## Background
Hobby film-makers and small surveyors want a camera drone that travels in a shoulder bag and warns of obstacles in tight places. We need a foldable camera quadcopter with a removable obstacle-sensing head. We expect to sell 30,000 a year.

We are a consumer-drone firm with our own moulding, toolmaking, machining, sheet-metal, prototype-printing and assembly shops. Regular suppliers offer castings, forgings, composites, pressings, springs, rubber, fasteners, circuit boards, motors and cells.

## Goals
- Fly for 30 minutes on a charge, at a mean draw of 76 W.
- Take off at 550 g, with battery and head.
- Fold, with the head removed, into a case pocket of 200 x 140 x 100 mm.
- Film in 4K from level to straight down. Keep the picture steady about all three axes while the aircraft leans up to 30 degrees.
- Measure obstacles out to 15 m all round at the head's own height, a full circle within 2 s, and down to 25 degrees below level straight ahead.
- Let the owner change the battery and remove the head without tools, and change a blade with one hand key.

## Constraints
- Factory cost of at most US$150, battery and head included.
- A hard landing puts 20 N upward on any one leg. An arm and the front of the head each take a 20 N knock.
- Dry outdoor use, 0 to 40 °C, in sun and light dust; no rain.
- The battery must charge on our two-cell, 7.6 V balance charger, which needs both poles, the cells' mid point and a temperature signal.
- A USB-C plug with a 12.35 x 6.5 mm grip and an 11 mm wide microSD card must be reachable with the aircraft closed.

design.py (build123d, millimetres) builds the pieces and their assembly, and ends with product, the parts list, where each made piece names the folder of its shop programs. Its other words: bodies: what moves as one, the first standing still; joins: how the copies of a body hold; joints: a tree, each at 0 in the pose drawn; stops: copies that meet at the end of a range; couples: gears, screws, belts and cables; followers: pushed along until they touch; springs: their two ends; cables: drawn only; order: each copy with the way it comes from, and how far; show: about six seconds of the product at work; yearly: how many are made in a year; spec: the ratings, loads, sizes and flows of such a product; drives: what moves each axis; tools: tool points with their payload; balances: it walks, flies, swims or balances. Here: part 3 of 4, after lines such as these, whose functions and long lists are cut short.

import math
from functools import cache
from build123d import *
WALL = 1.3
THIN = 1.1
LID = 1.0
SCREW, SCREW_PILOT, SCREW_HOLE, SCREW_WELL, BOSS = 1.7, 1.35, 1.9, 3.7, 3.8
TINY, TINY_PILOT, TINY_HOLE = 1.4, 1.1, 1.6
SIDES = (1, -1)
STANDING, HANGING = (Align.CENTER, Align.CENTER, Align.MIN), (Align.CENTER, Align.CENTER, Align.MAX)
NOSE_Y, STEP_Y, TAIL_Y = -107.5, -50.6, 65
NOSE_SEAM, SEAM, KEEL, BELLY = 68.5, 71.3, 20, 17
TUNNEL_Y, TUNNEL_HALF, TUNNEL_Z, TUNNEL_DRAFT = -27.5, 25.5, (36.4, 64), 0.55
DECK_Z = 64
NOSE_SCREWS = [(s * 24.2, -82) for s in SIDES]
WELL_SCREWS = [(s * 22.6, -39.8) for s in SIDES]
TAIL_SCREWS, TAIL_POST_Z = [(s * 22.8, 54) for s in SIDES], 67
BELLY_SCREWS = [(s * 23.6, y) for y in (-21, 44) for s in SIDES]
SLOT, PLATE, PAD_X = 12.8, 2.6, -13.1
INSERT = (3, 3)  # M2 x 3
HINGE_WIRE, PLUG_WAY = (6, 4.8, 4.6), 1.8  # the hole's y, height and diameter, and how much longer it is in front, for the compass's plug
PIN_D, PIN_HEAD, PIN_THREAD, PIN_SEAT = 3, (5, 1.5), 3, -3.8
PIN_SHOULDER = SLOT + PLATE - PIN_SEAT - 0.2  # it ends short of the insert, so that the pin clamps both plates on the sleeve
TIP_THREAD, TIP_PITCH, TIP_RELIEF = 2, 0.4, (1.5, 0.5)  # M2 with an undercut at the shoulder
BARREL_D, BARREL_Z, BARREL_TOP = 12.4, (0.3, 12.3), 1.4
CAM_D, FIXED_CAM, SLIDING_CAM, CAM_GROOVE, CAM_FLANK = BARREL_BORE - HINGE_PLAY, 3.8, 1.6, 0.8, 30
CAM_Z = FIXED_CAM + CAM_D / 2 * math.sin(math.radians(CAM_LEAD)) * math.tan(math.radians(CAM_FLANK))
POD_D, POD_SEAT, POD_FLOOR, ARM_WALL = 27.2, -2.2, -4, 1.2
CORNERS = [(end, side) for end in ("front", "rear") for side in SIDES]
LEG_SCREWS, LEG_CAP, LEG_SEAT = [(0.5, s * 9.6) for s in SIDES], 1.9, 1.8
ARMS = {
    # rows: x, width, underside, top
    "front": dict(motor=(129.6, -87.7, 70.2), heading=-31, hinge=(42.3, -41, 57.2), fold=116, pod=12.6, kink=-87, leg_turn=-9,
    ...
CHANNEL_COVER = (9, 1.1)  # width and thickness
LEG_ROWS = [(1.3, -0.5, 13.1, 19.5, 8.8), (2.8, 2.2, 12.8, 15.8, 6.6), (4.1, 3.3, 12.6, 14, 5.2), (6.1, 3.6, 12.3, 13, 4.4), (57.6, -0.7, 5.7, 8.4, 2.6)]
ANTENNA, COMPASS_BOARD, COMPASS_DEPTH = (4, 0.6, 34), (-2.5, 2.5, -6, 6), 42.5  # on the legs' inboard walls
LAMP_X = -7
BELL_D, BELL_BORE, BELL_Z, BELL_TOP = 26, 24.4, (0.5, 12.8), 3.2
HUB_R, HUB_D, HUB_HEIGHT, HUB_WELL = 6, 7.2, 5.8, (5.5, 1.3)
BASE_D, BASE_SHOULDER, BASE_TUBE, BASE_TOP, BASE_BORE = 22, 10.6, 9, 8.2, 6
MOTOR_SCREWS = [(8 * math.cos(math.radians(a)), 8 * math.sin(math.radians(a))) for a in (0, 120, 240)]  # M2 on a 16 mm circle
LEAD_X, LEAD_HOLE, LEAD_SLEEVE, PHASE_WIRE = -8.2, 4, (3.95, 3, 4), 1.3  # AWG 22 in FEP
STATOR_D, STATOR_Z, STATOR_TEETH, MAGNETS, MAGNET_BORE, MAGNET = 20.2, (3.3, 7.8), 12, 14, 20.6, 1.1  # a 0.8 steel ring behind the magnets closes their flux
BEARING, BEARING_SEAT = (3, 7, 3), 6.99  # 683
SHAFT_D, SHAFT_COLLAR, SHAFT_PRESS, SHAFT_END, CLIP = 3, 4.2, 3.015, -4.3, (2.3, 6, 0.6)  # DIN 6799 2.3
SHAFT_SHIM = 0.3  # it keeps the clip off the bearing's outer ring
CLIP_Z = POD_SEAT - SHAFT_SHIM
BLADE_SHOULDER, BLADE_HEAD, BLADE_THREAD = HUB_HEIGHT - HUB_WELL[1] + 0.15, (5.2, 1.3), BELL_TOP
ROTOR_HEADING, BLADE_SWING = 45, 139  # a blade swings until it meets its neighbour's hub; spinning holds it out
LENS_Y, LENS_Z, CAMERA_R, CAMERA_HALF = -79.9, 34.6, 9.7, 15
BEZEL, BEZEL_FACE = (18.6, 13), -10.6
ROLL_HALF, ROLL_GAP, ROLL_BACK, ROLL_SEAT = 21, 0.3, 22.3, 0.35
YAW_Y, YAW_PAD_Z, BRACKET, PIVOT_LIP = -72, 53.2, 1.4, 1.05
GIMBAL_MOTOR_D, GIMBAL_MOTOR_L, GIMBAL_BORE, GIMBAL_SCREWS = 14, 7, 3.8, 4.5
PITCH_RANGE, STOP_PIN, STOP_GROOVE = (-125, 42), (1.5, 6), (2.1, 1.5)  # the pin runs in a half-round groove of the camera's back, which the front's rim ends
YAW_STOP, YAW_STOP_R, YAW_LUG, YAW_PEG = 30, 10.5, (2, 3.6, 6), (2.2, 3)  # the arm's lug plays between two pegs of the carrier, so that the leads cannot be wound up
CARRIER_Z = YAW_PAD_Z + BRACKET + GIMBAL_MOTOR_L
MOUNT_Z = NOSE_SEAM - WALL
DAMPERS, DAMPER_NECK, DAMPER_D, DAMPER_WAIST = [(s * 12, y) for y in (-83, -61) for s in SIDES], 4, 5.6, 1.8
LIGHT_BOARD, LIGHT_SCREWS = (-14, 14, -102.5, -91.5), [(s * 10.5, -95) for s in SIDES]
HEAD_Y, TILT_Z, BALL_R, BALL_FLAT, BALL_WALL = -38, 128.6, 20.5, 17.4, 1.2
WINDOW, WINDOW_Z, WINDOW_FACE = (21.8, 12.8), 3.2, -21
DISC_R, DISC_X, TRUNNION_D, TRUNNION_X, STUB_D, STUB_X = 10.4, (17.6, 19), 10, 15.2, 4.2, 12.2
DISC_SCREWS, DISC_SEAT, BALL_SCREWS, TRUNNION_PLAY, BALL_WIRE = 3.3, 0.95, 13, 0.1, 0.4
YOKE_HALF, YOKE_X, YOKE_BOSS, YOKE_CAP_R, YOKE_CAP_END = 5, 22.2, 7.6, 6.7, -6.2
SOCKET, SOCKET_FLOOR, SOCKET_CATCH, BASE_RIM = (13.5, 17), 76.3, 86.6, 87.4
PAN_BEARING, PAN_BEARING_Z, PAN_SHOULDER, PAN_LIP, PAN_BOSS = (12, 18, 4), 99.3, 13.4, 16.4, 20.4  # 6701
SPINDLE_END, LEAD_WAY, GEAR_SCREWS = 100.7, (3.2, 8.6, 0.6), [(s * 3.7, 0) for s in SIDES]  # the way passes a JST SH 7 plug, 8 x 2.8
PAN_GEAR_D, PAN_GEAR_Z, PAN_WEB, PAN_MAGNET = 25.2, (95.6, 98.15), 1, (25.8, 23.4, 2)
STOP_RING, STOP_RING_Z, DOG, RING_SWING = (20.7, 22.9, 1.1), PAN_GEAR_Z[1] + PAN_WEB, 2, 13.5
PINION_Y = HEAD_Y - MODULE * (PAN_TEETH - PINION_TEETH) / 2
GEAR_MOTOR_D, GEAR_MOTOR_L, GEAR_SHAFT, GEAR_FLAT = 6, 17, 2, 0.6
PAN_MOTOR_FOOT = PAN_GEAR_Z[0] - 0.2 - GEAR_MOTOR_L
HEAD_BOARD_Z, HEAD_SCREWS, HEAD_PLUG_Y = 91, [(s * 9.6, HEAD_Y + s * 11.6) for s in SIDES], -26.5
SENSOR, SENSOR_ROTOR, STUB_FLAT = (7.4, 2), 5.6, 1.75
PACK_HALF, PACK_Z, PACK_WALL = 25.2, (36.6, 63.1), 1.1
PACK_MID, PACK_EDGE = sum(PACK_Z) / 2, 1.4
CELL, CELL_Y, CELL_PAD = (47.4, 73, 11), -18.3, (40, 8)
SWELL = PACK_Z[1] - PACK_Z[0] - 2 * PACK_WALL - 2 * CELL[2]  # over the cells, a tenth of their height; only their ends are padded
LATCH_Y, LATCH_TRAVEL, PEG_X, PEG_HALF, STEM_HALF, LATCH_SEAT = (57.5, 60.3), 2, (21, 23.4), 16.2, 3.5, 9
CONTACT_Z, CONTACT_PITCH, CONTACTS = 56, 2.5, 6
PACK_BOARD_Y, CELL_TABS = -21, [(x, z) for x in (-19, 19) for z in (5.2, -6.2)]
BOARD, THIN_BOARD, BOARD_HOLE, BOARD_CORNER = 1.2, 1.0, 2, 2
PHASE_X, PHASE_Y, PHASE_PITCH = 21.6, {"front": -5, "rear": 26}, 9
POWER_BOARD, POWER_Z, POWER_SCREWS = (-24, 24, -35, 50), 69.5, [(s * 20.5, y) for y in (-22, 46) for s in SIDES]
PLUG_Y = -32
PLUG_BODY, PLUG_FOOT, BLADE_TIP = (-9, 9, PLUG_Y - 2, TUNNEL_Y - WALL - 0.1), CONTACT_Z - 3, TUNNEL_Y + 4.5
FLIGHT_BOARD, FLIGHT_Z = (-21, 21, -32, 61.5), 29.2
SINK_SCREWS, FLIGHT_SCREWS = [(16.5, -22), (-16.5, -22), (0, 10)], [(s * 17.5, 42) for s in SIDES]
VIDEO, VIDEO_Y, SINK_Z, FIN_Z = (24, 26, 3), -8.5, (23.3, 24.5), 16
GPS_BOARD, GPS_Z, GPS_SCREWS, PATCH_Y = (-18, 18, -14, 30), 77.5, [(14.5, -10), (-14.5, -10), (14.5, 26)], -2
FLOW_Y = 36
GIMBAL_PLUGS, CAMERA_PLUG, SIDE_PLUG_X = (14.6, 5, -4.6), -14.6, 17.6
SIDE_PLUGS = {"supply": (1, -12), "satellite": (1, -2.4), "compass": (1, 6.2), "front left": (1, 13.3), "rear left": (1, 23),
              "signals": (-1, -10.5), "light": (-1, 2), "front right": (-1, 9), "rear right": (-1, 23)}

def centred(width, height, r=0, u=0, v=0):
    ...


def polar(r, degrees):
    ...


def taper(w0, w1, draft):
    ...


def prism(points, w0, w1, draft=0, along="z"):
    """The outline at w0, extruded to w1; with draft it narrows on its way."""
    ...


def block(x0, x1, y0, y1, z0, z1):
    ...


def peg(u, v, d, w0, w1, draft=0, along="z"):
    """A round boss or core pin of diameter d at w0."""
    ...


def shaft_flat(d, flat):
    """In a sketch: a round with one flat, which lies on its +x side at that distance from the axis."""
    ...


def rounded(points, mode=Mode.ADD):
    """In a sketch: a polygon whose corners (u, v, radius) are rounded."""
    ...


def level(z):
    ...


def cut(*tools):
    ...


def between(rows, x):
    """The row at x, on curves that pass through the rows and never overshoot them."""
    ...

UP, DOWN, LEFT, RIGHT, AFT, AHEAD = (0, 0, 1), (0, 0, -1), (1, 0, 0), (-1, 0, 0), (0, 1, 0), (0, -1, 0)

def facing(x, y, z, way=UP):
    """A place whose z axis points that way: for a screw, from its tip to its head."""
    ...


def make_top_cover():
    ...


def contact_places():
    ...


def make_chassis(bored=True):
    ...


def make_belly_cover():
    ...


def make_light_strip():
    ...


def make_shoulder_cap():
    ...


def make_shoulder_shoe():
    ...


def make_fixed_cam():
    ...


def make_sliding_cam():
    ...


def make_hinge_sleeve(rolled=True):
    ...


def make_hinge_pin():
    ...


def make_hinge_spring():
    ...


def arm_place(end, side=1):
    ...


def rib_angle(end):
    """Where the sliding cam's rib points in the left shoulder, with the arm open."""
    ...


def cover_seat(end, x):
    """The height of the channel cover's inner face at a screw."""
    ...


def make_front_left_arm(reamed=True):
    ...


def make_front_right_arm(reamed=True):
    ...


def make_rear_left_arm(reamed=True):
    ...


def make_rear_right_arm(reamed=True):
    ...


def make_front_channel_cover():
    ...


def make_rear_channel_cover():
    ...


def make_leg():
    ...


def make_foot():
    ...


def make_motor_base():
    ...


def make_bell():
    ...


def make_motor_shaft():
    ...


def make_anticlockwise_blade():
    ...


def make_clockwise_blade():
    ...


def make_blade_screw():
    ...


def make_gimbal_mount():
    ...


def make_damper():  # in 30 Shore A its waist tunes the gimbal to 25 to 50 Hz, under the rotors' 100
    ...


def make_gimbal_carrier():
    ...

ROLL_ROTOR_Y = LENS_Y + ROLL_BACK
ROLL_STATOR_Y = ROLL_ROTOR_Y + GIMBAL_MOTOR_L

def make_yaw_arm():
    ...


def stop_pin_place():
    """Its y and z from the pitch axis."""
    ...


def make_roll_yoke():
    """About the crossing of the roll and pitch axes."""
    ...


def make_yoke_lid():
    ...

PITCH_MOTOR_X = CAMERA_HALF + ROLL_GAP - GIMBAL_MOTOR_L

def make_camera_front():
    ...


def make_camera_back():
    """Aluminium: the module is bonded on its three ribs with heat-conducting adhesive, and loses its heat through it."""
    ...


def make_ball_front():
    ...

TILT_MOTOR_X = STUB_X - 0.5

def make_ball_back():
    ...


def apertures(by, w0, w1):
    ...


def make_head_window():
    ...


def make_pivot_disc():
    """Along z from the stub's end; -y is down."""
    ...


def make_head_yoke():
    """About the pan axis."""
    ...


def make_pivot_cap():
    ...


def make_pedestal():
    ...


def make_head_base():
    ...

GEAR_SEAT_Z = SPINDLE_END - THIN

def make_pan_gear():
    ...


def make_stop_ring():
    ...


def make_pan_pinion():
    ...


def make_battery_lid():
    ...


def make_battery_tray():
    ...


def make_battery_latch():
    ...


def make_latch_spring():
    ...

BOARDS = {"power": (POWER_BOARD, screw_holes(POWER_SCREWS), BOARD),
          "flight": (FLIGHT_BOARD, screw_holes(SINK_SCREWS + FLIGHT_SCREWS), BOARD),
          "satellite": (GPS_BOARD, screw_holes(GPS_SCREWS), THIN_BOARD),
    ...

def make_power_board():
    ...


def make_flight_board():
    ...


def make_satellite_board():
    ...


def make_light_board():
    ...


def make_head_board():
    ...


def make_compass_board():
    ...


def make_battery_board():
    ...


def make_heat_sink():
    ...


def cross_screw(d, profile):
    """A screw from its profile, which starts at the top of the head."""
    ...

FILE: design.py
def tapping_screw(d, length):
    head, high = round(1.9 * d, 1), 0.83 * d
    return cross_screw(d, [(0, high), (0.65 * d, high), (head / 2, 0.48 * d), (head / 2, 0), (d / 2, 0), (d / 2, 0.8 * d - length), (0.1 * d, -length), (0, -length)])


def pan_screw(d, length):
    high = round(0.8 * d, 1)
    return cross_screw(d, [(0, high), (0.6 * d, high), (d, 0.36 * d), (d, 0), (d / 2, 0), (d / 2, 0.12 * d - length), (0.38 * d, -length), (0, -length)])

def ring(outer, inner, height):
    with BuildPart() as part:
        Cylinder(outer / 2, height, align=STANDING)
        Hole(inner / 2)
    return part.part


def slab(width, length, height):
    with BuildPart() as part:
        Box(width, length, height, align=STANDING)
    return part.part


def make_cell():
    with BuildPart() as cell:
        Box(*CELL, align=STANDING)
        fillet(cell.edges(), 1)
    return cell.part


def make_cap_insert():
    with BuildPart() as insert:
        Cylinder(INSERT[0] / 2, INSERT[1], align=HANGING)
        Hole(TIP_THREAD / 2)
    return insert.part


def e_clip(groove, outer, thick):
    """DIN 6799, open toward +x."""
    mouth, r = 0.41 * groove, outer / 2 + 0.2
    with BuildPart() as clip:
        with BuildSketch():
            Circle(outer / 2)
            Circle(groove / 2, mode=Mode.SUBTRACT)
            rounded([(0, -mouth), (groove / 2, -mouth), (r, -0.6 * r), (r, 0.6 * r), (groove / 2, mouth), (0, mouth)], Mode.SUBTRACT)
        extrude(amount=thick)
    return clip.part


def make_stator():
    low, high = STATOR_Z
    with BuildPart() as stator:
        add(peg(0, 0, BASE_TUBE + 2.4, low, high))
        add(peg(0, 0, STATOR_D, low, high) - peg(0, 0, STATOR_D - 1.4, low, high))
        with PolarLocations(0, STATOR_TEETH):
            add(prism(centred(2.9, high - low + 2.4, 1.2, 0, (low + high) / 2), 5.6, STATOR_D / 2 - 0.75, -6, "x"))
        with PolarLocations(STATOR_D / 2, STATOR_TEETH, 180 / STATOR_TEETH):
            Box(2, 1.2, 30, mode=Mode.SUBTRACT)
        cut(peg(0, 0, BASE_TUBE, 0, 20))
    return stator.part


def make_magnet_ring():
    """Fourteen magnets in their steel ring."""
    low, high = STATOR_Z[0] - 0.25, STATOR_Z[1] + 0.25
    with BuildPart() as magnets:
        with BuildSketch(level(low)):
            Circle((BELL_BORE - 0.05) / 2)
            Circle(MAGNET_BORE / 2, mode=Mode.SUBTRACT)
            with PolarLocations(MAGNET_BORE / 2, MAGNETS):
                Rectangle(2 * MAGNET, 0.8, mode=Mode.SUBTRACT)
        extrude(amount=high - low)
    return magnets.part


GIMBAL_ROTOR_L = 4.4


def gimbal_motor_half(length):
    """From its mounting face at z = 0."""
    with BuildPart() as half:
        Cylinder(GIMBAL_MOTOR_D / 2, length, align=STANDING)
        chamfer(half.edges().filter_by(GeomType.CIRCLE).sort_by(Axis.Z)[0], 0.3)
        Hole(GIMBAL_BORE / 2)
        with GridLocations(2 * GIMBAL_SCREWS, 0, 2, 1):
            Hole(0.8, 2.2)
    return half.part


def make_gimbal_stator():
    with BuildPart() as stator:
        add(gimbal_motor_half(GIMBAL_MOTOR_L - GIMBAL_ROTOR_L - 0.2))
        add(peg(0, 0, 6, 2, GIMBAL_MOTOR_L - 1.2) - peg(0, 0, GIMBAL_BORE, 0, 9))
    return stator.part


def make_gimbal_rotor():
    with BuildPart() as rotor:
        add(gimbal_motor_half(GIMBAL_ROTOR_L))
        cut(peg(0, 0, 6.06, 1.17, 9))
    return rotor.part


def make_gear_motor():
    """Its output face is z = 0."""
    with BuildPart() as motor:
        Cylinder(GEAR_MOTOR_D / 2, GEAR_MOTOR_L, align=HANGING)
        Hole(GEAR_SHAFT / 2 + 0.02, 3)
    return motor.part


def make_gear_motor_shaft():
    with BuildPart() as shaft:
        with BuildSketch(level(0.2)):
            shaft_flat(GEAR_SHAFT, GEAR_FLAT)
        extrude(amount=2.4)
        with Locations((0, 0, 0.2)):
            Cylinder(GEAR_SHAFT / 2, 3.18, align=HANGING)
    return shaft.part


def make_angle_sensor():
    with BuildPart() as sensor:
        with BuildSketch():
            RectangleRounded(SENSOR[0], SENSOR[0], 1.5)
        extrude(amount=SENSOR[1])
        Hole(SENSOR_ROTOR / 2 + 0.03)
    return sensor.part


def make_angle_sensor_rotor():
    with BuildPart() as rotor:
        Cylinder(SENSOR_ROTOR / 2, SENSOR[1], align=STANDING)
        with BuildSketch():
            shaft_flat(STUB_D + 0.06, STUB_FLAT + 0.03)
        extrude(amount=SENSOR[1], mode=Mode.SUBTRACT)
    return rotor.part


def make_rangefinder():
    """From the back of the window at y = 0."""
    with BuildPart() as unit:
        add(prism(centred(WINDOW[0] - 1.8, WINDOW[1] - 1.4, 1.6), 0, 14, 0, "y"))
        add(apertures(0.1, -0.6, 0))
    return unit.part


def make_camera_module():
    """It looks along z, from the pitch axis."""
    with BuildPart() as module:
        add([block(-7, 7, -6.5, 6.5, -2.5, -1.3), block(-4.5, 4.5, -4.5, 4.5, -1.3, 3), peg(0, 0, 7, 3, -BEZEL_FACE - 3.2), peg(0, 0, 5, 3, -BEZEL_FACE - 2)])
        cut(peg(0, 0, 3.4, -BEZEL_FACE - 1.9, -BEZEL_FACE - 2.6, 35))
    return module.part


def make_flow_camera():
    with BuildPart() as module:
        Box(8.6, 8.6, 5, align=STANDING)
        Cylinder(2.3, 0.6, align=HANGING)
    return module.part


def make_lamp():
    with BuildPart() as lamp:
        Cylinder(1.9, 0.8, align=STANDING)
        Cylinder(1.5, 2.4, align=STANDING)
        fillet(lamp.edges().sort_by(Axis.Z)[-1], 1.2)
    return lamp.part


def dowel(d, length):
    with BuildPart() as pin:
        Cylinder(d / 2, length, align=STANDING)
        chamfer(pin.edges().filter_by(GeomType.CIRCLE), d / 10)
    return pin.part


def make_battery_plug():
    with BuildPart() as plug:
        add(block(*PLUG_BODY, PLUG_FOOT, POWER_Z))
        add([block(x - 0.3, x + 0.3, PLUG_Y, BLADE_TIP, CONTACT_Z - 1.8, CONTACT_Z + 1.8) for x in contact_places()])
    return plug.part


def make_battery_socket():
    with BuildPart() as socket:
        add(block(-CONTACTS * CONTACT_PITCH / 2 - 1, CONTACTS * CONTACT_PITCH / 2 + 1, TUNNEL_Y + 0.3, PACK_BOARD_Y, PACK_MID + 0.1, CONTACT_Z + 2.8))
        cut(*(block(x - 0.3, x + 0.3, TUNNEL_Y, TUNNEL_Y + 5, CONTACT_Z - 2, CONTACT_Z + 2) for x in contact_places()))
    return socket.part


def head_pins(size, z0, z1):
    return [prism(centred(size, size, 0, x, y), z0, z1) for x in (-2, 0, 2) for y in (-1, 1)]


def make_head_plug():
    with BuildPart() as plug:
        add([prism(centred(6.2, 4.2), SOCKET_FLOOR - 0.6, HEAD_BOARD_Z), *head_pins(0.5, POWER_Z + BOARD + 1.5, SOCKET_FLOOR)])
    return plug.part


def make_head_socket():
    with BuildPart() as socket:
        add(prism(centred(6.6, 4.4), POWER_Z + BOARD, POWER_Z + BOARD + 4.6))
        cut(*head_pins(0.5, POWER_Z + BOARD + 1, SOCKET_FLOOR))
    return socket.part


def make_power_key():
    with BuildPart() as key:
        add([prism(centred(22, 12, 2), 0, 0.5, 0, "y"), peg(0, 0, 7, 0, 0.8, 0, "y")])
    return key.part


# ================================================================ places
def hinge_place(end, side):
    x, y, z = ARMS[end]["hinge"]
    return Pos(side * x, y, z) * Rot(0, 0, 90 - 90 * side)


def clockwise(end, side):
    return (end == "front") == (side > 0)


def rotor_place(end, side):
    x, y, z = ARMS[end]["motor"]
    return Pos(side * x, y, z) * Rot(0, 0, ROTOR_HEADING if clockwise(end, side) else 180 - ROTOR_HEADING)


def blade_places(end, side):
    return [rotor_place(end, side) * Rot(0, 0, turn) * Pos(HUB_R, 0, BELL_Z[1] + 0.05) for turn in (0, 180)]


def cap_place(end, side):
    return arm_place(end, side) * Pos(0, 0, -ARMS[end]["pod"]) * Rot(0, 0, side * ARMS[end]["leg_turn"])


def leg_wall(side):
    """On the inner face of a leg's inboard wall, at its top."""
    (top, top_u, *_), (end, end_u, *_) = LEG_ROWS[-2:]
    lean = math.degrees(math.atan2(top_u - end_u, end - THIN - top))
    return cap_place("front", side) * Pos(top_u + THIN + 0.02, 0, -top) * Rot(0, lean, 0)


def antenna_place(side):
    return leg_wall(side) * Pos(ANTENNA[1] / 2, 0, -ANTENNA[2] - 2) * Rot(0, 0, 90)


COMPASS = leg_wall(1) * facing(0, 0, -COMPASS_DEPTH, LEFT)  # in the left leg's tip, 150 mm from the bridges
HINGES = [hinge_place(*corner) for corner in CORNERS]
PODS = [arm_place(*corner) for corner in CORNERS]
ROTORS = [rotor_place(*corner) for corner in CORNERS]
CAPS = [cap_place(*corner) for corner in CORNERS]
BLADES = [(place, clockwise(*corner)) for corner in CORNERS for place in blade_places(*corner)]
BEARING_Z = (POD_SEAT, BASE_TOP - BEARING[2])
CAMERA, BALL, PACK = Pos(0, LENS_Y, LENS_Z), Pos(0, HEAD_Y, TILT_Z), Pos(0, 0, PACK_MID)
YOKE_INNER_X = CAMERA_HALF + ROLL_GAP
PAN_MOTOR = Pos(0, PINION_Y, PAN_MOTOR_FOOT + GEAR_MOTOR_L)
PAN, TILT_SENSOR = Pos(0, HEAD_Y), BALL * facing(-STUB_X - 0.47, 0, 0, RIGHT)
PIVOT_BEARING = CAMERA * facing(-CAMERA_HALF + PIVOT_LIP, 0, 0, LEFT)
# Each gimbal motor's mounting faces, stator first, and the thickness that their screws pass
GIMBAL_FACES = [(facing(0, YAW_Y, CARRIER_Z, DOWN), WALL), (facing(0, YAW_Y, YAW_PAD_Z + BRACKET), BRACKET),
                (facing(0, ROLL_STATOR_Y, LENS_Z, AHEAD), BRACKET), (facing(0, ROLL_ROTOR_Y, LENS_Z, AFT), BRACKET),
                (CAMERA * facing(YOKE_INNER_X, 0, 0, RIGHT), 1.4), (CAMERA * facing(PITCH_MOTOR_X, 0, 0, LEFT), None)]


if __name__ == "__main__":
    short_screw, long_screw, tiny_screw = tapping_screw(SCREW, 5), tapping_screw(SCREW, 8), tapping_screw(TINY, 4)
    motor_screw, gimbal_screw = pan_screw(2, 4), pan_screw(1.6, 3)
    outer_ring, inner_ring = ring(BEARING[1], 4.36, BEARING[2]), ring(4.3, BEARING[0], BEARING[2])
    insert, clip, lamp = make_cap_insert(), e_clip(*CLIP), make_lamp()
    stator, magnets, spring, latch_spring = make_stator(), make_magnet_ring(), make_hinge_spring(), make_latch_spring()
    gimbal_stator, gimbal_rotor, gear_motor, gear_shaft = make_gimbal_stator(), make_gimbal_rotor(), make_gear_motor(), make_gear_motor_shaft()
    antenna, cell, cell_pad, pan_race = slab(*ANTENNA), make_cell(), slab(*CELL_PAD, SWELL), sum(PAN_BEARING[:2]) / 2
    assembly = Compound(children=[
        make_chassis(),  # Chassis-1
        make_top_cover(),  # Top cover-1
        make_belly_cover(),  # Belly cover-1
        make_light_strip(),  # Light strip-1
        *[facing(x, y, DECK_Z + 1, DOWN) * long_screw for x, y in NOSE_SCREWS],  # Cover screw
        *[facing(x, y, DECK_Z, DOWN) * long_screw for x, y in WELL_SCREWS],  # Cover screw
        *[facing(x, y, TUNNEL_Z[1] + taper(TUNNEL_Y, y - 1.5, TUNNEL_DRAFT), DOWN) * long_screw for x, y in TAIL_SCREWS],  # Cover screw
        *[facing(x, y, KEEL - 0.4, DOWN) * short_screw for x, y in BELLY_SCREWS],  # Belly screw

        *[place * Pos(0, 0, SLOT) * make_shoulder_cap() for place in HINGES],  # Shoulder cap
        *[place * Rot(180, 0, 0) * make_shoulder_shoe() for place in HINGES],  # Shoulder shoe
        *[place * facing(0, 0, SLOT + PLATE, DOWN) * insert for place in HINGES],  # Cap insert
        *[place * facing(0, 0, PIN_SEAT, DOWN) * make_hinge_pin() for place in HINGES],  # Hinge pin
        *[place * make_fixed_cam() for place in HINGES],  # Fixed cam
        *[place * Pos(0, 0, CAM_Z) * Rot(0, 0, side * rib_angle(end)) * make_sliding_cam() for place, (end, side) in zip(HINGES, CORNERS)],  # Sliding cam
        *[place * Pos(0, 0, CAM_Z + SLIDING_CAM) * spring for place in HINGES],  # Hinge spring
        *[place * make_hinge_sleeve() for place in HINGES],  # Hinge sleeve

        PODS[0] * make_front_left_arm(),  # Front left arm-1
        PODS[1] * make_front_right_arm(),  # Front right arm-1
        PODS[2] * make_rear_left_arm(),  # Rear left arm-1
        PODS[3] * make_rear_right_arm(),  # Rear right arm-1
        *[place * make_front_channel_cover() for place in PODS[:2]],  # Front channel cover
        *[place * make_rear_channel_cover() for place in PODS[2:]],  # Rear channel cover
        *[place * facing(x, 0, cover_seat(end, x) - CHANNEL_COVER[1], DOWN) * short_screw for place, (end, _) in zip(PODS, CORNERS) for x in ARMS[end]["screws"]],  # Channel screw
        *[place * make_leg() for place in CAPS[:2]],  # Leg
        *[place * make_foot() for place in CAPS[2:]],  # Foot
        *[place * facing(x, y, LEG_SEAT - THIN, DOWN) * short_screw for place in CAPS for x, y in LEG_SCREWS],  # Leg screw
        *[place * facing(LAMP_X, 0, THIN - LEG_CAP + 0.8, DOWN) * lamp for place in CAPS],  # Arm lamp
        *[antenna_place(side) * antenna for side in SIDES],  # Antenna
        COMPASS * make_compass_board(),  # Compass board-1

        *[place * make_motor_base() for place in PODS],  # Motor base
        *[place * stator for place in PODS],  # Stator
        *[place * Pos(LEAD_X, 0, POD_SEAT - 1.3) * ring(*LEAD_SLEEVE) for place in PODS],  # Lead sleeve
        *[place * Pos(0, 0, z) * outer_ring for place in PODS for z in BEARING_Z],  # Motor bearing outer
        *[place * Pos(0, 0, z) * inner_ring for place in ROTORS for z in BEARING_Z],  # Motor bearing inner
        *[place * facing(x, y, POD_FLOOR, DOWN) * motor_screw for place in PODS for x, y in MOTOR_SCREWS],  # Motor screw
        *[place * make_bell() for place in ROTORS],  # Bell
        *[place * magnets for place in ROTORS],  # Magnet ring
        *[place * make_motor_shaft() for place in ROTORS],  # Motor shaft
        *[place * Pos(0, 0, CLIP_Z) * ring(SHAFT_COLLAR, SHAFT_D + 0.05, SHAFT_SHIM) for place in ROTORS],  # Shaft shim
        *[place * Pos(0, 0, CLIP_Z - CLIP[2] - 0.02) * clip for place in ROTORS],  # Shaft clip
        *[place * make_clockwise_blade() for place, hand in BLADES if hand],  # Clockwise blade
        *[place * make_anticlockwise_blade() for place, hand in BLADES if not hand],  # Anticlockwise blade
        *[place * Pos(0, 0, BLADE_SHOULDER - 0.05) * make_blade_screw() for place, _ in BLADES],  # Blade screw

        make_gimbal_mount(),  # Gimbal mount-1
        *[Pos(x, y, CARRIER_Z) * make_damper() for x, y in DAMPERS],  # Damper
        make_gimbal_carrier(),  # Gimbal carrier-1
        make_yaw_arm(),  # Yaw arm-1
        CAMERA * make_roll_yoke(),  # Roll yoke-1
        CAMERA * facing(ROLL_HALF - LID, 0, 0, LEFT) * make_yoke_lid(),  # Yoke lid-1
        CAMERA * facing(LID - ROLL_HALF, 0, 0, LEFT) * Rot(180, 0, 0) * make_yoke_lid(),  # Yoke lid-2
        *[place * gimbal_stator for place, _ in GIMBAL_FACES[::2]],  # Gimbal stator
        *[place * gimbal_rotor for place, _ in GIMBAL_FACES[1::2]],  # Gimbal rotor
        *[place * facing(s * GIMBAL_SCREWS, 0, -grip, DOWN) * gimbal_screw for place, grip in GIMBAL_FACES[:5] for s in SIDES],  # Gimbal screw
        CAMERA * make_camera_front(),  # Camera front-1
        CAMERA * make_camera_back(),  # Camera back-1
        CAMERA * facing(0, 0, 0, AHEAD) * make_camera_module(),  # Camera module-1
        PIVOT_BEARING * outer_ring,  # Pivot bearing outer-1
        PIVOT_BEARING * inner_ring,  # Pivot bearing inner-1
        CAMERA * facing(-ROLL_HALF + 1.4, 0, 0, LEFT) * dowel(BEARING[0], 8),  # Pivot pin-1
        CAMERA * facing(-CAMERA_HALF + STOP_GROOVE[1] - 0.2, *stop_pin_place(), RIGHT) * dowel(*STOP_PIN),  # Stop pin-1

        make_head_base(),  # Head base-1
        make_pedestal(),  # Pedestal-1
        *[facing(x, y, HEAD_BOARD_Z - THIN, DOWN) * tapping_screw(SCREW, 6) for x, y in HEAD_SCREWS],  # Pedestal screw
        Pos(0, 0, HEAD_BOARD_Z) * make_head_board(),  # Head board-1
        Pos(0, HEAD_PLUG_Y) * make_head_plug(),  # Head plug-1
        PAN_MOTOR * gear_motor,  # Gear motor-1
        PAN_MOTOR * gear_shaft,  # Gear motor shaft-1
        Pos(0, PINION_Y, PAN_GEAR_Z[0]) * make_pan_pinion(),  # Pan pinion-1
        PAN * make_pan_gear(),  # Pan gear-1
        PAN * Pos(0, 0, PAN_GEAR_Z[0]) * ring(*PAN_MAGNET),  # Pan magnet-1
        *[PAN * facing(x, y, GEAR_SEAT_Z, DOWN) * tapping_screw(TINY, 5) for x, y in GEAR_SCREWS],  # Gear screw
        PAN * Pos(0, 0, STOP_RING_Z + 0.1) * make_stop_ring(),  # Stop ring-1
        PAN * Pos(0, 0, PAN_BEARING_Z) * ring(PAN_BEARING[1], pan_race + 0.03, PAN_BEARING[2]),  # Pan bearing outer-1
        PAN * Pos(0, 0, PAN_BEARING_Z) * ring(pan_race - 0.03, PAN_BEARING[0], PAN_BEARING[2]),  # Pan bearing inner-1
        PAN * make_head_yoke(),  # Head yoke-1
        *[BALL * facing(s * STUB_X, 0, 0, (s, 0, 0)) * make_pivot_disc() for s in SIDES],  # Pivot disc
        *[BALL * facing(s * (DISC_X[1] + DISC_SEAT), t * DISC_SCREWS, 0, (s, 0, 0)) * tiny_screw for s in SIDES for t in SIDES],  # Pivot screw
        *[BALL * Rot(0, 0, turn) * Pos(YOKE_X, 0, 0) * make_pivot_cap() for turn in (0, 180)],  # Pivot cap
        BALL * make_ball_front(),  # Ball front-1
        BALL * make_ball_back(),  # Ball back-1
        *[BALL * facing(0, 1.3, s * BALL_SCREWS, AFT) * tapping_screw(SCREW, 6) for s in SIDES],  # Ball screw
        BALL * Pos(0, WINDOW_FACE + 0.1, WINDOW_Z) * make_head_window(),  # Head window-1
        BALL * Pos(0, WINDOW_FACE + 0.1 + LID, WINDOW_Z) * make_rangefinder(),  # Rangefinder-1
        BALL * facing(TILT_MOTOR_X, 0, 0, LEFT) * gear_motor,  # Gear motor-2
        BALL * facing(TILT_MOTOR_X, 0, 0, LEFT) * gear_shaft,  # Gear motor shaft-2
        TILT_SENSOR * make_angle_sensor(),  # Angle sensor-1
        TILT_SENSOR * make_angle_sensor_rotor(),  # Angle sensor rotor-1

        PACK * make_battery_lid(),  # Battery lid-1
        PACK * Rot(0, 180, 0) * make_battery_tray(),  # Battery tray-1
        *[Pos(0, CELL_Y + CELL[1] / 2, PACK_Z[0] + PACK_WALL + k * CELL[2]) * cell for k in range(2)],  # Cell
        *[Pos(0, y, PACK_Z[1] - PACK_WALL - SWELL) * cell_pad for y in (CELL_Y + CELL_PAD[1] / 2, CELL_Y + CELL[1] - CELL_PAD[1] / 2)],  # Cell pad
        facing(0, CELL_Y, PACK_Z[0] + PACK_WALL + CELL[2], AHEAD) * slab(29, 21, 0.3),  # Cell insulator-1
        facing(0, PACK_BOARD_Y + THIN_BOARD, PACK_MID, AHEAD) * make_battery_board(),  # Battery board-1
        make_battery_socket(),  # Battery socket-1
        Pos(0, TAIL_Y - 0.2, PACK_MID) * make_power_key(),  # Power key-1
        *[PACK * Rot(0, turn, 0) * make_battery_latch() for turn in (0, 180)],  # Battery latch
        *[facing(s * LATCH_SEAT, sum(LATCH_Y) / 2, PACK_MID, (s, 0, 0)) * latch_spring for s in SIDES],  # Latch spring

        Pos(0, 0, POWER_Z) * make_power_board(),  # Power board-1
        *[facing(x, y, POWER_Z + BOARD) * short_screw for x, y in POWER_SCREWS],  # Power board screw
        make_battery_plug(),  # Battery plug-1
        Pos(0, HEAD_PLUG_Y) * make_head_socket(),  # Head socket-1
        Pos(0, 0, FLIGHT_Z - BOARD) * make_flight_board(),  # Flight board-1
        *[facing(x, y, FLIGHT_Z - BOARD, DOWN) * short_screw for x, y in FLIGHT_SCREWS],  # Flight board screw
        facing(0, VIDEO_Y, FLIGHT_Z - BOARD, DOWN) * slab(*VIDEO),  # Video module-1
        Pos(0, VIDEO_Y, SINK_Z[1]) * slab(20, 20, FLIGHT_Z - BOARD - VIDEO[2] - SINK_Z[1]),  # Thermal pad-1
        make_heat_sink(),  # Heat sink-1
        *[facing(x, y, SINK_Z[0], DOWN) * tapping_screw(SCREW, 10) for x, y in SINK_SCREWS],  # Sink screw
        Pos(0, FLOW_Y, BELLY + THIN) * make_flow_camera(),  # Flow camera-1
        Pos(0, 0, GPS_Z) * make_satellite_board(),  # Satellite board-1
        Pos(0, PATCH_Y, GPS_Z + THIN_BOARD) * slab(18, 18, 4),  # Patch antenna-1
        *[facing(x, y, GPS_Z, DOWN) * short_screw for x, y in GPS_SCREWS],  # Satellite board screw
        Pos(0, 0, MOUNT_Z) * Rot(0, 180, 0) * make_light_board(),  # Light board-1
        *[facing(x, y, MOUNT_Z - THIN_BOARD, DOWN) * tiny_screw for x, y in LIGHT_SCREWS],  # Light board screw
    ])


# ================================================================ the product
GREY, BLACK, BLADE_GREY = "#6b6c6e plastic", "#161616 plastic", "#505152 plastic"
LIMBS = ["front left", "front right", "rear left", "rear right"]


def made(name, material, finish, **more):
    return {name: {"folder": name.lower().replace(" ", "_"), "material": material, "finish": finish, **more}}


def bought(what, *names, **more):
    return {name: {"bought": what, **more} for name in names}


def copies(name, *numbers):
    return [f"{name}-{n}" for n in numbers]


def of_limb(name, k, each=1):
    """The copies that the k-th of the four limbs has."""
    return copies(name, *range(each * k + 1, each * k + each + 1))


def point(place, x=0, y=0, z=0):
    return [round(v, 3) for v in (place * Pos(x, y, z)).position]


def heading(place, x, y, z):
    return [round(b - a, 3) for a, b in zip(point(place), point(place, x, y, z))]


def tip_thread(shoulder, length):
    return [{"male": True, "d": TIP_THREAD, "pitch": TIP_PITCH, "from": [0, 0, -shoulder - TIP_RELIEF[1]], "to": [0, 0, -shoulder - length]}]


def tapped(d, pitch, places, z0, z1):
    return [{"male": False, "d": d, "pitch": pitch, "from": [x, y, z0], "to": [x, y, z1]} for x, y in places]


GIMBAL_THREADS = tapped(1.6, 0.35, [(s * GIMBAL_SCREWS, 0) for s in SIDES], 0, 2.2)
GIMBAL_MOTOR = "brushless gimbal motor 14 x 7, hollow shaft, two ball bearings, Hall angle sensor and 3.5 mm flex tail, 17 ohm, 7.6 V, 4 mN m at 0.3 A"
GEAR_MOTOR = "planetary gear motor 6 x 17, 136:1, 5 V 0.15 A, 120 rpm, 15 mN m"
MOTOR_KIT = "frameless brushless outrunner motor 20 x 4.5, 1500 KV, 0.2 ohm, 7.6 V 4.2 A, 7 A peak: wound stator, and magnets in their steel flux ring"
ANGLE_SENSOR = "360 degree Hall rotary position sensor 7.4 x 2 with hollow D rotor, 5 V"
pieces = {
    **made("Chassis", "PC-ABS", GREY), **made("Top cover", "PC-ABS", "#747577 paint"), **made("Belly cover", "PC-ABS", GREY), **made("Light strip", "PC", "#e4e5e7 plastic"),
    **made("Shoulder cap", "PC-ABS", GREY), **made("Shoulder shoe", "PC-ABS", GREY),
    **made("Hinge pin", "bolt steel 23MnB4", "nickel", threads=tip_thread(PIN_SHOULDER, PIN_THREAD)), **made("Hinge sleeve", "brass C260", "brass", set=True),
    **made("Fixed cam", "stainless steel 420", "stainless steel"), **made("Sliding cam", "stainless steel 420", "stainless steel"), **made("Hinge spring", "spring steel", "steel"),
    **{k: v for limb in LIMBS for k, v in made(f"{limb.capitalize()} arm", "PA6-GF30", GREY).items()},
    **made("Front channel cover", "PC-ABS", GREY), **made("Rear channel cover", "PC-ABS", GREY), **made("Leg", "PC-ABS", GREY), **made("Foot", "PC-ABS", GREY),
    **made("Motor base", "aluminium 6061-T6", "aluminium", threads=tapped(2, 0.4, MOTOR_SCREWS, POD_SEAT, 0)),
    **made("Bell", "aluminium 7075-T6", "aluminium", threads=tapped(2, 0.4, [(s * HUB_R, 0) for s in SIDES], BELL_Z[1], BELL_Z[1] - BELL_TOP)),
    **made("Motor shaft", "stainless steel 420", "stainless steel"),
    **made("Clockwise blade", "PA6-GF30", BLADE_GREY), **made("Anticlockwise blade", "PA6-GF30", BLADE_GREY),
    **made("Blade screw", "bolt steel 23MnB4", "blackened steel", threads=tip_thread(BLADE_SHOULDER, BLADE_THREAD)),
    **made("Gimbal mount", "PC-ABS", BLACK), **made("Damper", "silicone", "black rubber"), **made("Gimbal carrier", "PA6-GF30", BLACK), **made("Yaw arm", "PA6-GF30", BLACK),
    **made("Roll yoke", "PC-ABS", BLACK), **made("Yoke lid", "PC-ABS", BLACK), **made("Camera front", "PC-ABS", BLACK), **made("Camera back", "aluminium A380", "#161616 paint"),
    **made("Head base", "ASA", GREY), **made("Pedestal", "ASA", GREY), **made("Pan pinion", "acetal (POM)", "white plastic"), **made("Pan gear", "PA6", "white plastic"),
    **made("Stop ring", "acetal (POM)", "white plastic"), **made("Head yoke", "ASA", GREY), **made("Pivot disc", "acetal (POM)", GREY), **made("Pivot cap", "ASA", GREY),
    **made("Ball front", "ASA", GREY), **made("Ball back", "ASA", GREY), **made("Head window", "ASA", "#3c3c3d plastic"),
    **made("Battery lid", "PC-ABS V0", GREY), **made("Battery tray", "PC-ABS V0", GREY), **made("Battery latch", "acetal (POM)", GREY), **made("Latch spring", "stainless steel 304", "stainless steel"),
    **made("Heat sink", "aluminium A380", "aluminium"),
    **{k: v for name in BOARDS for k, v in made(f"{name.capitalize()} board", "FR4", "green").items()},
    **bought("TAPPING 1.7x8", "Cover screw"), **bought("TAPPING 1.7x6", "Pedestal screw", "Ball screw"), **bought("TAPPING 1.7x10", "Sink screw"),
    **bought("TAPPING 1.7x5", "Belly screw", "Channel screw", "Leg screw", "Power board screw", "Flight board screw", "Satellite board screw"),
    **bought("TAPPING 1.4x4", "Pivot screw", "Light board screw"), **bought("TAPPING 1.4x5", "Gear screw"), **bought("ISO7045 M2x4", "Motor screw"), **bought("ISO7045 M1.6x3", "Gimbal screw"),
    **bought("INSERT M2x3", "Cap insert"), **bought("DIN6799 2.3", "Shaft clip"), **bought("ISO2338 3x8", "Pivot pin"), **bought("ISO2338 1.5x6", "Stop pin"),
    **bought("BEARING 683", "Motor bearing outer", "Motor bearing inner", "Pivot bearing outer", "Pivot bearing inner"),
    **bought("thin-section ball bearing 6701, 12 x 18 x 4", "Pan bearing outer", "Pan bearing inner", finish="steel", grams=1.4),
    **bought("bonded ferrite ring magnet 25.8 x 23.4 x 2, diametral", "Pan magnet", finish="black plastic", grams=0.7),
    **bought(MOTOR_KIT, "Stator", finish="copper", grams=10.5), **bought(MOTOR_KIT, "Magnet ring", finish="nickel", grams=4.6),
    **bought(GIMBAL_MOTOR, "Gimbal stator", "Gimbal rotor", finish="blackened steel", grams=2.6, threads=GIMBAL_THREADS),
    **bought(GEAR_MOTOR, "Gear motor", finish="steel", grams=1.8), **bought(GEAR_MOTOR, "Gear motor shaft", finish="steel", grams=0.1),
    **bought(ANGLE_SENSOR, "Angle sensor", finish="black plastic", grams=0.2), **bought(ANGLE_SENSOR, "Angle sensor rotor", finish="white plastic", grams=0.05),
    **bought("brass shim washer 3 x 4.2 x 0.3", "Shaft shim", finish="brass", material="brass C260", grams=0.02),
    **bought("silicone grommet sleeve 3 x 4 x 4", "Lead sleeve", finish="black rubber", material="silicone", grams=0.02),
    **bought("laser rangefinder module, 20 m, class 1, 5 V 0.1 A", "Rangefinder", finish="#0c0c0c plastic", grams=4),
    **bought("4K camera module with lens of 55 degree horizontal field, inertial sensor and micro-coaxial lead, 3.3 V 0.3 A", "Camera module", finish="#15152a plastic", grams=3),
    **bought("optical-flow camera module 8.6 x 8.6, 3.3 V", "Flow camera", finish="black plastic", grams=0.6),
    **bought("video encoder and 5 GHz radio module 24 x 26 with two U.FL sockets, 5 V 3 W", "Video module", finish="nickel", grams=5),
    **bought("thermal pad 20 x 20 x 0.75, 3 W/mK", "Thermal pad", finish="blue rubber", material="silicone", grams=0.8),  # squeezed to 0.5
    **bought("ceramic GNSS patch antenna 18 x 18 x 4", "Patch antenna", finish="#d8c3a5 plastic", grams=6),
    **bought("self-adhesive 5 GHz strip antenna 34 x 4 with coaxial lead", "Antenna", finish="black plastic", grams=0.3),
    **bought("low-dome 3 mm LED with resistor and leads, 5 V 20 mA", "Arm lamp", finish="clear", grams=0.1),
    **bought("high-voltage lithium polymer pouch cell, 3.8 V 5 Ah, 10 C, 11 x 47.4 x 73", "Cell", finish="aluminium", grams=82),
    **bought("self-adhesive foam strip 40 x 8 x 3.2", "Cell pad", finish="black foam", material="foam", grams=0.1),  # squeezed to 2.3
    **bought("self-adhesive insulating paper 29 x 21 x 0.3", "Cell insulator", finish="#3f6b5a plastic", grams=0.2),
    **bought("6-blade battery plug, 2.5 mm pitch, 30 A", "Battery plug", finish="black plastic", grams=2),
    **bought("6-way battery socket, 2.5 mm pitch, 30 A", "Battery socket", finish="black plastic", grams=1.5),
    **bought("stacking pin header 2 x 3, 2 mm pitch", "Head plug", finish="black plastic", grams=0.7),
    **bought("pin socket 2 x 3, 2 mm pitch", "Head socket", finish="black plastic", grams=0.2),
    **bought("self-adhesive membrane power switch with flex tail", "Power key", finish="#3c3c3d plastic", grams=0.3),
}

ARM_COPIES = [f"{limb.capitalize()} arm-1" for limb in LIMBS]
CAP_COPIES = ["Leg-1", "Leg-2", "Foot-1", "Foot-2"]

CHANNEL_COPIES = ["Front channel cover-1", "Front channel cover-2", "Rear channel cover-1", "Rear channel cover-2"]
BLADE_COPIES = [f"{'Clockwise' if hand else 'Anticlockwise'} blade-{sum(h == hand for _, h in BLADES[:n + 1])}" for n, (_, hand) in enumerate(BLADES)]

bodies = {
    "frame": ["Chassis-1"],
    "gimbal yaw arm": ["Yaw arm-1", "Gimbal rotor-1", "Gimbal stator-2", *copies("Gimbal screw", 3, 4, 5, 6)],
    "gimbal yoke": ["Roll yoke-1", "Yoke lid-1", "Yoke lid-2", "Gimbal rotor-2", "Gimbal stator-3", "Pivot pin-1", "Stop pin-1", "Pivot bearing inner-1", *copies("Gimbal screw", 7, 8, 9, 10)],
    "camera": ["Camera front-1", "Camera back-1", "Camera module-1", "Gimbal rotor-3", "Pivot bearing outer-1"],
    "head yoke": ["Head yoke-1", "Pan gear-1", "Pan magnet-1", "Pan bearing inner-1", *copies("Gear screw", 1, 2), "Gear motor shaft-2", "Angle sensor rotor-1",
                  *copies("Pivot disc", 1, 2), *copies("Pivot cap", 1, 2), *copies("Pivot screw", 1, 2, 3, 4)],
    "pinion": ["Pan pinion-1", "Gear motor shaft-1"], "stop ring": ["Stop ring-1"],
    "ball": ["Ball front-1", "Ball back-1", "Ball screw-1", "Ball screw-2", "Head window-1", "Rangefinder-1", "Gear motor-2", "Angle sensor-1"],
    "battery": ["Battery lid-1", "Battery tray-1", "Cell-1", "Cell-2", "Cell pad-1", "Cell pad-2", "Cell insulator-1", "Battery board-1", "Battery socket-1", "Power key-1", "Latch spring-1", "Latch spring-2"],
    "left latch": ["Battery latch-1"], "right latch": ["Battery latch-2"],
}
joints = [
    {"name": "gimbal yaw", "type": "hinge", "on": "frame", "moves": "gimbal yaw arm", "at": [0, YAW_Y, CARRIER_Z - GIMBAL_MOTOR_L / 2], "axis": UP, "range": [-25, 25]},
    {"name": "gimbal roll", "type": "hinge", "on": "gimbal yaw arm", "moves": "gimbal yoke", "at": [0, ROLL_ROTOR_Y + GIMBAL_MOTOR_L / 2, LENS_Z], "axis": AFT, "range": [-35, 35]},
    {"name": "gimbal pitch", "type": "hinge", "on": "gimbal yoke", "moves": "camera", "at": point(CAMERA), "axis": RIGHT, "range": PITCH_RANGE},
    {"name": "head pan", "type": "hinge", "on": "frame", "moves": "head yoke", "at": point(PAN, z=PAN_BEARING_Z + 2), "axis": UP, "range": [-180, 180]},
    {"name": "stop ring", "type": "hinge", "on": "frame", "moves": "stop ring", "at": point(PAN, z=STOP_RING_Z + 0.5), "axis": UP, "range": [-RING_SWING, RING_SWING]},
    {"name": "pan pinion", "type": "hinge", "on": "frame", "moves": "pinion", "at": point(PAN_MOTOR), "axis": UP},
    {"name": "head tilt", "type": "hinge", "on": "head yoke", "moves": "ball", "at": point(BALL), "axis": RIGHT, "range": [-30, 180]},
    {"name": "battery", "type": "slide", "on": "frame", "moves": "battery", "at": point(PACK), "axis": AFT, "range": [0, 95], "comes_out": True,
     "after": {"left latch": LATCH_TRAVEL, "right latch": LATCH_TRAVEL}, "holds_by": ["Battery latch-1", "Chassis-1"]},
    *({"name": latch, "type": "slide", "on": "battery", "moves": latch, "at": [s * PEG_X[1], sum(LATCH_Y) / 2, PACK_MID], "axis": [-s, 0, 0], "range": [0, LATCH_TRAVEL]}
      for latch, s in zip(("left latch", "right latch"), SIDES)),
]
stops = [{"joint": "battery", "at": 0, "between": ["Battery lid-1", "Chassis-1"]},
         *({"joint": "gimbal yaw", "at": s * YAW_STOP, "between": ["Yaw arm-1", "Gimbal carrier-1"]} for s in SIDES),
         *({"joint": "gimbal pitch", "at": at, "between": ["Camera front-1", "Stop pin-1"]} for at in PITCH_RANGE),
         *({"joint": "stop ring", "at": s * RING_SWING, "between": ["Stop ring-1", "Pedestal-1"]} for s in SIDES),
         *({"joint": latch, "at": at, "between": [copy, "Battery lid-1"]} for latch, copy in (("left latch", "Battery latch-1"), ("right latch", "Battery latch-2")) for at in (0, LATCH_TRAVEL))]
springs = [{"copy": f"Latch spring-{n}", "from": ["battery", [s * LATCH_SEAT, sum(LATCH_Y) / 2, PACK_MID]], "to": [latch, [s * PEG_X[0], sum(LATCH_Y) / 2, PACK_MID]]}
           for n, latch, s in zip((1, 2), ("left latch", "right latch"), SIDES)]
# The gimbal's peak is what 7.6 V drives through 17 ohm
drives = [*({"joint": f"gimbal {axis}", "by": [f"Gimbal stator-{n}", f"Gimbal rotor-{n}"], "rated": 0.004, "peak": 0.0059, "speed": 100} for n, axis in enumerate(("yaw", "roll", "pitch"), 1)),
          {"joint": "head pan", "by": ["Gear motor-1", "Gear motor shaft-1"], "rated": 0.03, "peak": 0.045, "speed": 216},
          {"joint": "head tilt", "by": ["Gear motor-2", "Gear motor shaft-2"], "rated": 0.015, "peak": 0.015, "speed": 240}]
# Hinge pins and the blade, motor and gimbal screws carry a dry nylon locking patch; no liquid threadlocker comes near the PC-ABS
joins = [["Light strip-1", "Top cover-1", "glue"], ["Flow camera-1", "Belly cover-1", "glue"], ["Battery plug-1", "Power board-1", "solder"], ["Head socket-1", "Power board-1", "solder"],
         ["Video module-1", "Flight board-1", "solder"], ["Patch antenna-1", "Satellite board-1", "solder"], ["Pivot pin-1", "Roll yoke-1", "glue"], ["Stop pin-1", "Roll yoke-1", "glue"],
         ["Pivot bearing inner-1", "Pivot pin-1", "press"],
         *([copy, "Camera back-1", "glue"] for copy in ("Camera front-1", "Camera module-1", "Gimbal rotor-3", "Pivot bearing outer-1")),
         ["Head base-1", "Top cover-1", "snap"], ["Head plug-1", "Head board-1", "solder"], ["Pan bearing outer-1", "Pedestal-1", "glue"], ["Gear motor-1", "Head base-1", "glue"],
         ["Pan pinion-1", "Gear motor shaft-1", "press"], ["Pan magnet-1", "Pan gear-1", "glue"], ["Head window-1", "Ball front-1", "glue"], ["Rangefinder-1", "Head window-1", "glue"],
         ["Gear motor-2", "Ball back-1", "glue"], ["Angle sensor-1", "Ball back-1", "glue"], ["Battery socket-1", "Battery board-1", "solder"], ["Compass board-1", "Leg-1", "glue"],
         ["Battery lid-1", "Battery tray-1", "weld"],
         # These hold by double-sided tape or their own tack, and peel off for service
         *([f"Yoke lid-{n}", "Roll yoke-1", "glue"] for n in (1, 2)), *([f"Pivot cap-{n}", "Head yoke-1", "glue"] for n in (1, 2)), ["Thermal pad-1", "Video module-1", "glue"],
         ["Cell-1", "Battery tray-1", "glue"], ["Cell-2", "Cell-1", "glue"], *([copy, "Cell-2", "glue"] for copy in ("Cell pad-1", "Cell pad-2", "Cell insulator-1")), ["Power key-1", "Battery tray-1", "glue"]]
followers = [{"joint": "stop ring", "between": ["Stop ring-1", "Pan gear-1"], "pushed": True}]


def stowed(k):
    """The rotor's and the blades' angles at which both blades lie along their arm."""
    limb, (end, side) = LIMBS[k], CORNERS[k]
    inward = HINGES[k].position - PODS[k].position
    turn = (math.degrees(math.atan2(inward.Y, inward.X)) - 90 - ROTORS[k].orientation.Z + 180) % 360 - 180
    return {f"{limb} rotor": round(turn * (-1 if clockwise(end, side) else 1)), f"{limb} blade 1": 90, f"{limb} blade 2": -90}


def folded(k):
    return {f"{LIMBS[k]} fold": abs(ARMS[CORNERS[k][0]]["fold"])}


for k, (limb, (end, side)) in enumerate(zip(LIMBS, CORNERS)):
    n, arm, rotor, cam, fold = k + 1, f"{limb} arm", f"{limb} rotor", f"{limb} cam", ARMS[end]["fold"]
    bodies[arm] = [ARM_COPIES[k], CAP_COPIES[k], CHANNEL_COPIES[k], *of_limb("Channel screw", k, 2), *of_limb("Leg screw", k, 2), *of_limb("Motor screw", k, 3), *of_limb("Motor bearing outer", k, 2),
                   *(f"{name}-{n}" for name in ("Arm lamp", "Motor base", "Stator", "Lead sleeve", "Hinge spring", *["Antenna"] * (end == "front"))), *["Compass board-1"] * (k == 0)]
    bodies[rotor] = [*(f"{name}-{n}" for name in ("Bell", "Magnet ring", "Motor shaft", "Shaft shim", "Shaft clip")), *of_limb("Motor bearing inner", k, 2), *of_limb("Blade screw", k, 2)]
    bodies[cam] = [f"Sliding cam-{n}"]
    joints += [{"name": f"{limb} fold", "type": "hinge", "on": "frame", "moves": arm, "at": point(HINGES[k], z=SLOT / 2), "axis": [0, 0, side * math.copysign(1, fold)], "range": [0, abs(fold)],
                "after": {**stowed(k), **({**stowed(k + 2), **folded(k + 2)} if end == "front" else {})}, "lifted": True, "holds_by": [f"Sliding cam-{n}", f"Fixed cam-{n}"]},
               {"name": cam, "type": "slide", "on": arm, "moves": cam, "at": point(HINGES[k], z=CAM_Z), "axis": UP, "range": [round(FIXED_CAM - CAM_Z, 2), round(FIXED_CAM + CAM_GROOVE - CAM_Z + 0.05, 2)]},
               {"name": rotor, "type": "hinge", "on": arm, "moves": rotor, "at": point(PODS[k], z=STATOR_Z[0]), "axis": DOWN if clockwise(end, side) else UP}]
    for b in (0, 1):
        blade = f"{limb} blade {b + 1}"
        bodies[blade] = [BLADE_COPIES[2 * k + b]]
        joints.append({"name": blade, "type": "hinge", "on": rotor, "moves": blade, "at": point(BLADES[2 * k + b][0], z=HUB_HEIGHT / 2), "axis": UP,
                       "range": [-BLADE_SWING, BLADE_SWING], "holds_by": "load"})
    stops += [{"joint": f"{limb} fold", "at": at, "between": [ARM_COPIES[k], stop]} for at, stop in ((0, "Chassis-1"), (abs(fold), f"Fixed cam-{n}"))]
    followers.append({"joint": cam, "between": [f"Sliding cam-{n}", f"Fixed cam-{n}"], "toward": -1})
    springs.append({"copy": f"Hinge spring-{n}", "from": [arm, point(HINGES[k], z=BARREL_Z[1] - BARREL_TOP)], "to": [cam, point(HINGES[k], z=CAM_Z + SLIDING_CAM)]})
    drives.append({"joint": rotor, "by": [f"Stator-{n}", f"Magnet ring-{n}"], "rated": 0.025, "peak": 0.043, "speed": 54000})
    joins += [[f"Stator-{n}", f"Motor base-{n}", "glue"], [f"Lead sleeve-{n}", f"Motor base-{n}", "glue"], [f"Magnet ring-{n}", f"Bell-{n}", "glue"], [f"Motor shaft-{n}", f"Bell-{n}", "press"],
              [f"Shaft clip-{n}", f"Motor shaft-{n}", "snap"], [f"Arm lamp-{n}", CAP_COPIES[k], "glue"], *([[f"Antenna-{n}", CAP_COPIES[k], "glue"]] if end == "front" else []),
              *([ring_copy, f"Motor base-{n}", "press"] for ring_copy in of_limb("Motor bearing outer", k, 2)),
              *([ring_copy, f"Motor shaft-{n}", "press"] for ring_copy in of_limb("Motor bearing inner", k, 2)),  # a push fit, held between collar and clip
              [f"Hinge sleeve-{n}", f"Fixed cam-{n}", "stake"], [f"Cap insert-{n}", f"Shoulder cap-{n}", "press"]]  # set hot, so that its knurl melts into the boss

# Supply rails
#   Battery 7.6 V (8.7 V full), 9 A in the hover and 30 A peak: cells, 40 A fuse, protection board, blade socket and plug, the power board's shunt and its bridges.
#     Two more blades bring out the cells' mid point and the thermistor: for the controller in flight, and for the kit's balance charger, on which the pack is charged.
#     The power key switches the pack's transistor, which cuts every drive; the controller's stop command disarms the bridges, and so does a stalled rotor's current in the shunt.
#   Battery to the flight board, 1.6 A and 2.4 A peak: a 3 A fuse and three contacts a pole. The gimbal's drivers hang on it behind their own 1.1 A resettable fuse.
#   5 V 2 A from the flight board's first converter, 0.35 A taken, for flying only: satellite board, and 3.3 V for the controller, its sensors, the compass and the card.
#   5 V 2 A from its second converter, 1.05 A taken: video module 0.6 A, the camera's 3.3 V regulator 0.3 A, and the lamps 0.13 A behind a resettable fuse.
#   5 V 2 A from the power board's converter, 0.5 A taken: 3.3 V for the bridges' controllers and, through the head's plug, head board, gear motors, sensors and rangefinder.
# Drives and sensors
#   Four rotors, in their windings 3.3 A in the hover and 7 A peak: a three-phase bridge each on the power board, by three AWG 22 wires in each arm, soldered from above.
#   Three gimbal motors and their Hall sensors, 0.3 A each and 0.45 A peak: three driver chips on the flight board, by flex tails, which have no plug body and slip through the hollow shafts.
#   Camera: video module; its inertial sensor: controller. Both by the micro-coaxial lead, whose flat plug goes lengthwise through the shafts to its socket on the flight board.
#   Flow camera: flight board, by its flex. Compass: flight board, by four wires in the front left arm.
#   Pan and tilt motors, 0.15 A each, the tilt's angle sensor and the rangefinder: the head board's two driver chips and controller. Two Hall sensors on that board read the pan magnet.
#     The ball's seven wires are threaded through the right pivot disc before the ball is closed; their plug passes spindle, gear and board.
def cable(d, finish, *runs):
    """Each run: a body, a place, and points in that place."""
    return {"d": d, "finish": finish, "through": [[body, point(place, *p)] for body, place, points in runs for p in points]}


def arm_run(k, lane, lift):
    """From the pod along the channel, round the barrel and through the shoulder into the hull: one wire's place in the bundle."""
    end, side = CORNERS[k]
    arm, way, hole_y, hole_z = f"{LIMBS[k]} arm", side * math.copysign(1, ARMS[end]["fold"]), *HINGE_WIRE[:2]
    channel = [(x, way * (y + lane), between(ARMS[end]["rows"], x)[2] + 4.6 + lift) for x, y in ((-18, 1.5), (-32, 3.3), (-53, 3.2), (-74, 3.3))]
    round_barrel = lambda points: [(x, way * (y + lane), hole_z + lift) for x, y in points]
    return [(arm, PODS[k], channel), (arm, HINGES[k], round_barrel([(15, -0.8), (11.5, 1.7), (8, 5), (2, 7.5)])), ("frame", HINGES[k], round_barrel([(-6, 7.4), (PAD_X, hole_y), (PAD_X - 3.5, hole_y - 0.2)]))]


def moved(points, x=0, y=0, z=0):
    return [(p[0] + x, p[1] + y, p[2] + z) for p in points]


def to_socket(name, lane=0.0, lift=0.0):
    """Down the well and aft under the flight board, or from a rear shoulder, and up into an upright socket; with the slack to plug it."""
    s, y = SIDE_PLUGS[name]
    way = [(23, 26.5, 27), (23.5, 27.5, 22), (20, 27, 19.6)] if name.startswith("rear") else [(17.5, -39.5, 30), (17.5, -38, 22), (17.5, -32, 19.6), (17.6, y - 5, 19.6)]
    return [*((s * (x + lane), v, z + lift) for x, v, z in way), (s * SIDE_PLUG_X, y + lane, 20.6), (s * SIDE_PLUG_X, y + lane, UNDER_FLIGHT - 0.5)]


HERE, UNDER_FLIGHT, ON_POWER = Pos(), FLIGHT_Z - BOARD - 0.5, POWER_Z + BOARD + 1.5
cables = []
for k, (limb, (end, s)) in enumerate(zip(LIMBS, CORNERS)):
    arm, beside = f"{limb} arm", 26.3 if end == "rear" else 25
    well = [(20.5 * s, -35, 62.2), (17 * s, -33, 64)] if end == "front" else [(21 * s, 24, 31.8), (20.1 * s, 10, 32.6), (20.1 * s, -28, 32.6), (17 * s, -35, 41), (14 * s, -37, 57), (13 * s, -34, 65)]
    for phase, colour in zip((-1, 0, 1), ("red", "yellow", "black")):
        pad_y, height = PHASE_Y[end] + phase * PHASE_PITCH, 68.2 - phase * PHASE_WIRE
        deck = [((18 - phase * PHASE_WIRE) * s, -29 + 2 * (end == "front"), 67.5), *((beside * s, y, height) for y in range(-25, pad_y - 3, 5)), (25 * s, pad_y - 1, 72.5), (23 * s, pad_y, 74), (PHASE_X * s, pad_y, POWER_Z + BOARD)]
        cables.append(cable(PHASE_WIRE, f"{colour} rubber", (arm, PODS[k], moved([(LEAD_X, 0, 1.7), (LEAD_X, 0, -1), (LEAD_X, 0, -3.8), (LEAD_X - 2.6, 0, -6.4)], *polar(0.77, 120 * phase))),
                            *arm_run(k, -0.4, phase * PHASE_WIRE), ("frame", HERE, [*moved(well, x=-s * phase * PHASE_WIRE), *deck])))
    inner = [(21 * s, -35, 59.5), (21 * s, -38, 45)] if end == "front" else []
    for pole, colour in zip(SIDES, ("red", "black")):
        cables.append(cable(0.6, f"{colour} rubber", (arm, CAPS[k], moved([(LAMP_X, 0, THIN - LEG_CAP + 0.8), (LAMP_X - 1.2, 0, 2), (LAMP_X - 5, 0, 2.9)], y=0.6 * pole)), *arm_run(k, 0.6, 0.32 * pole - 0.7),
                            ("frame", HERE, [*moved(inner, x=0.32 * pole), *to_socket(limb, 0.32 * pole + 1.5, -0.9)])))
    if end == "front":
        cables.append(cable(0.8, "grey rubber", (arm, antenna_place(s), [(0, 0, ANTENNA[2]), (0, 0, ANTENNA[2] + 5)]), (arm, CAPS[k], [(3, 0, 2), (-3, 1.5 * s, 4), (-11, 3 * s, 5)]), *arm_run(k, 0.7, 0.8),
                            ("frame", HERE, [(22 * s, -35.5, 62), (19.5 * s, -39, 55), (14 * s, -39.5, 36), (11 * s, -36, 26), (9 * s, -31, 25.3), (8 * s, VIDEO_Y - VIDEO[1] / 2, 25.5)])))
for (u, v), colour in zip(((-0.25, 0), (0.25, 0), (-0.25, 0.5), (0.25, 0.5)), ("red", "black", "yellow", "blue")):
    cables.append(cable(0.45, f"{colour} rubber", ("front left arm", COMPASS, [(4 * u, 4.6 - 3 * v, 0.8), (u, 9, 1.4 + v), (u, 43, 1.4 + v)]), ("front left arm", CAPS[0], moved([(3, -1.5, 2), (-3, -1, 4), (-11, 1, 4)], 0, u, v)),
                        *arm_run(0, 0.85 + u, v - 2), ("frame", HERE, [*moved([(20, -35, 58.5), (19.5, -38, 45)], u, v), *to_socket("compass", u + 0.4, v - 1)])))

# The middle of the gimbal's bundle, from the camera through the three hollow shafts and down the well
GIMBAL_WAY = [(body, Vector(point(place, *p))) for body, place, points in (
    ("camera", CAMERA, [(4.5, 0, 0), (PITCH_MOTOR_X, 0, 0)]),
    ("gimbal yoke", CAMERA, [(x, y, 0) for x, y in ((YOKE_INNER_X, 0), (17.8, 0.4), (19.3, 2.8), (19.3, 9.5), (17.6, 12.8), (14.5, 14.2), (8, 15.6), (2, 16.6), (0, 20), (0, ROLL_BACK + 1))]),
    ("gimbal yaw arm", HERE, [(0, ROLL_STATOR_Y, LENS_Z), (0, -48.2, LENS_Z + 0.4), (0, -46.6, 38), (0, -46.5, 44.5), (0, -48, 47.6), (0, -51, 48.2), (0, -60, 48.6), (0, -68.5, 49), (0, YAW_Y, 52), (0, YAW_Y, 56)]),
    ("frame", HERE, [(0, YAW_Y, CARRIER_Z), (0, YAW_Y + 0.4, 64), (0, -67, 65.4), (0, -54, 65.8), (0, -45, 66.7), (0, -40.5, 66.4), (0, -38.3, 63), (0, -38, 50), (0, -37, 39)])) for p in points]
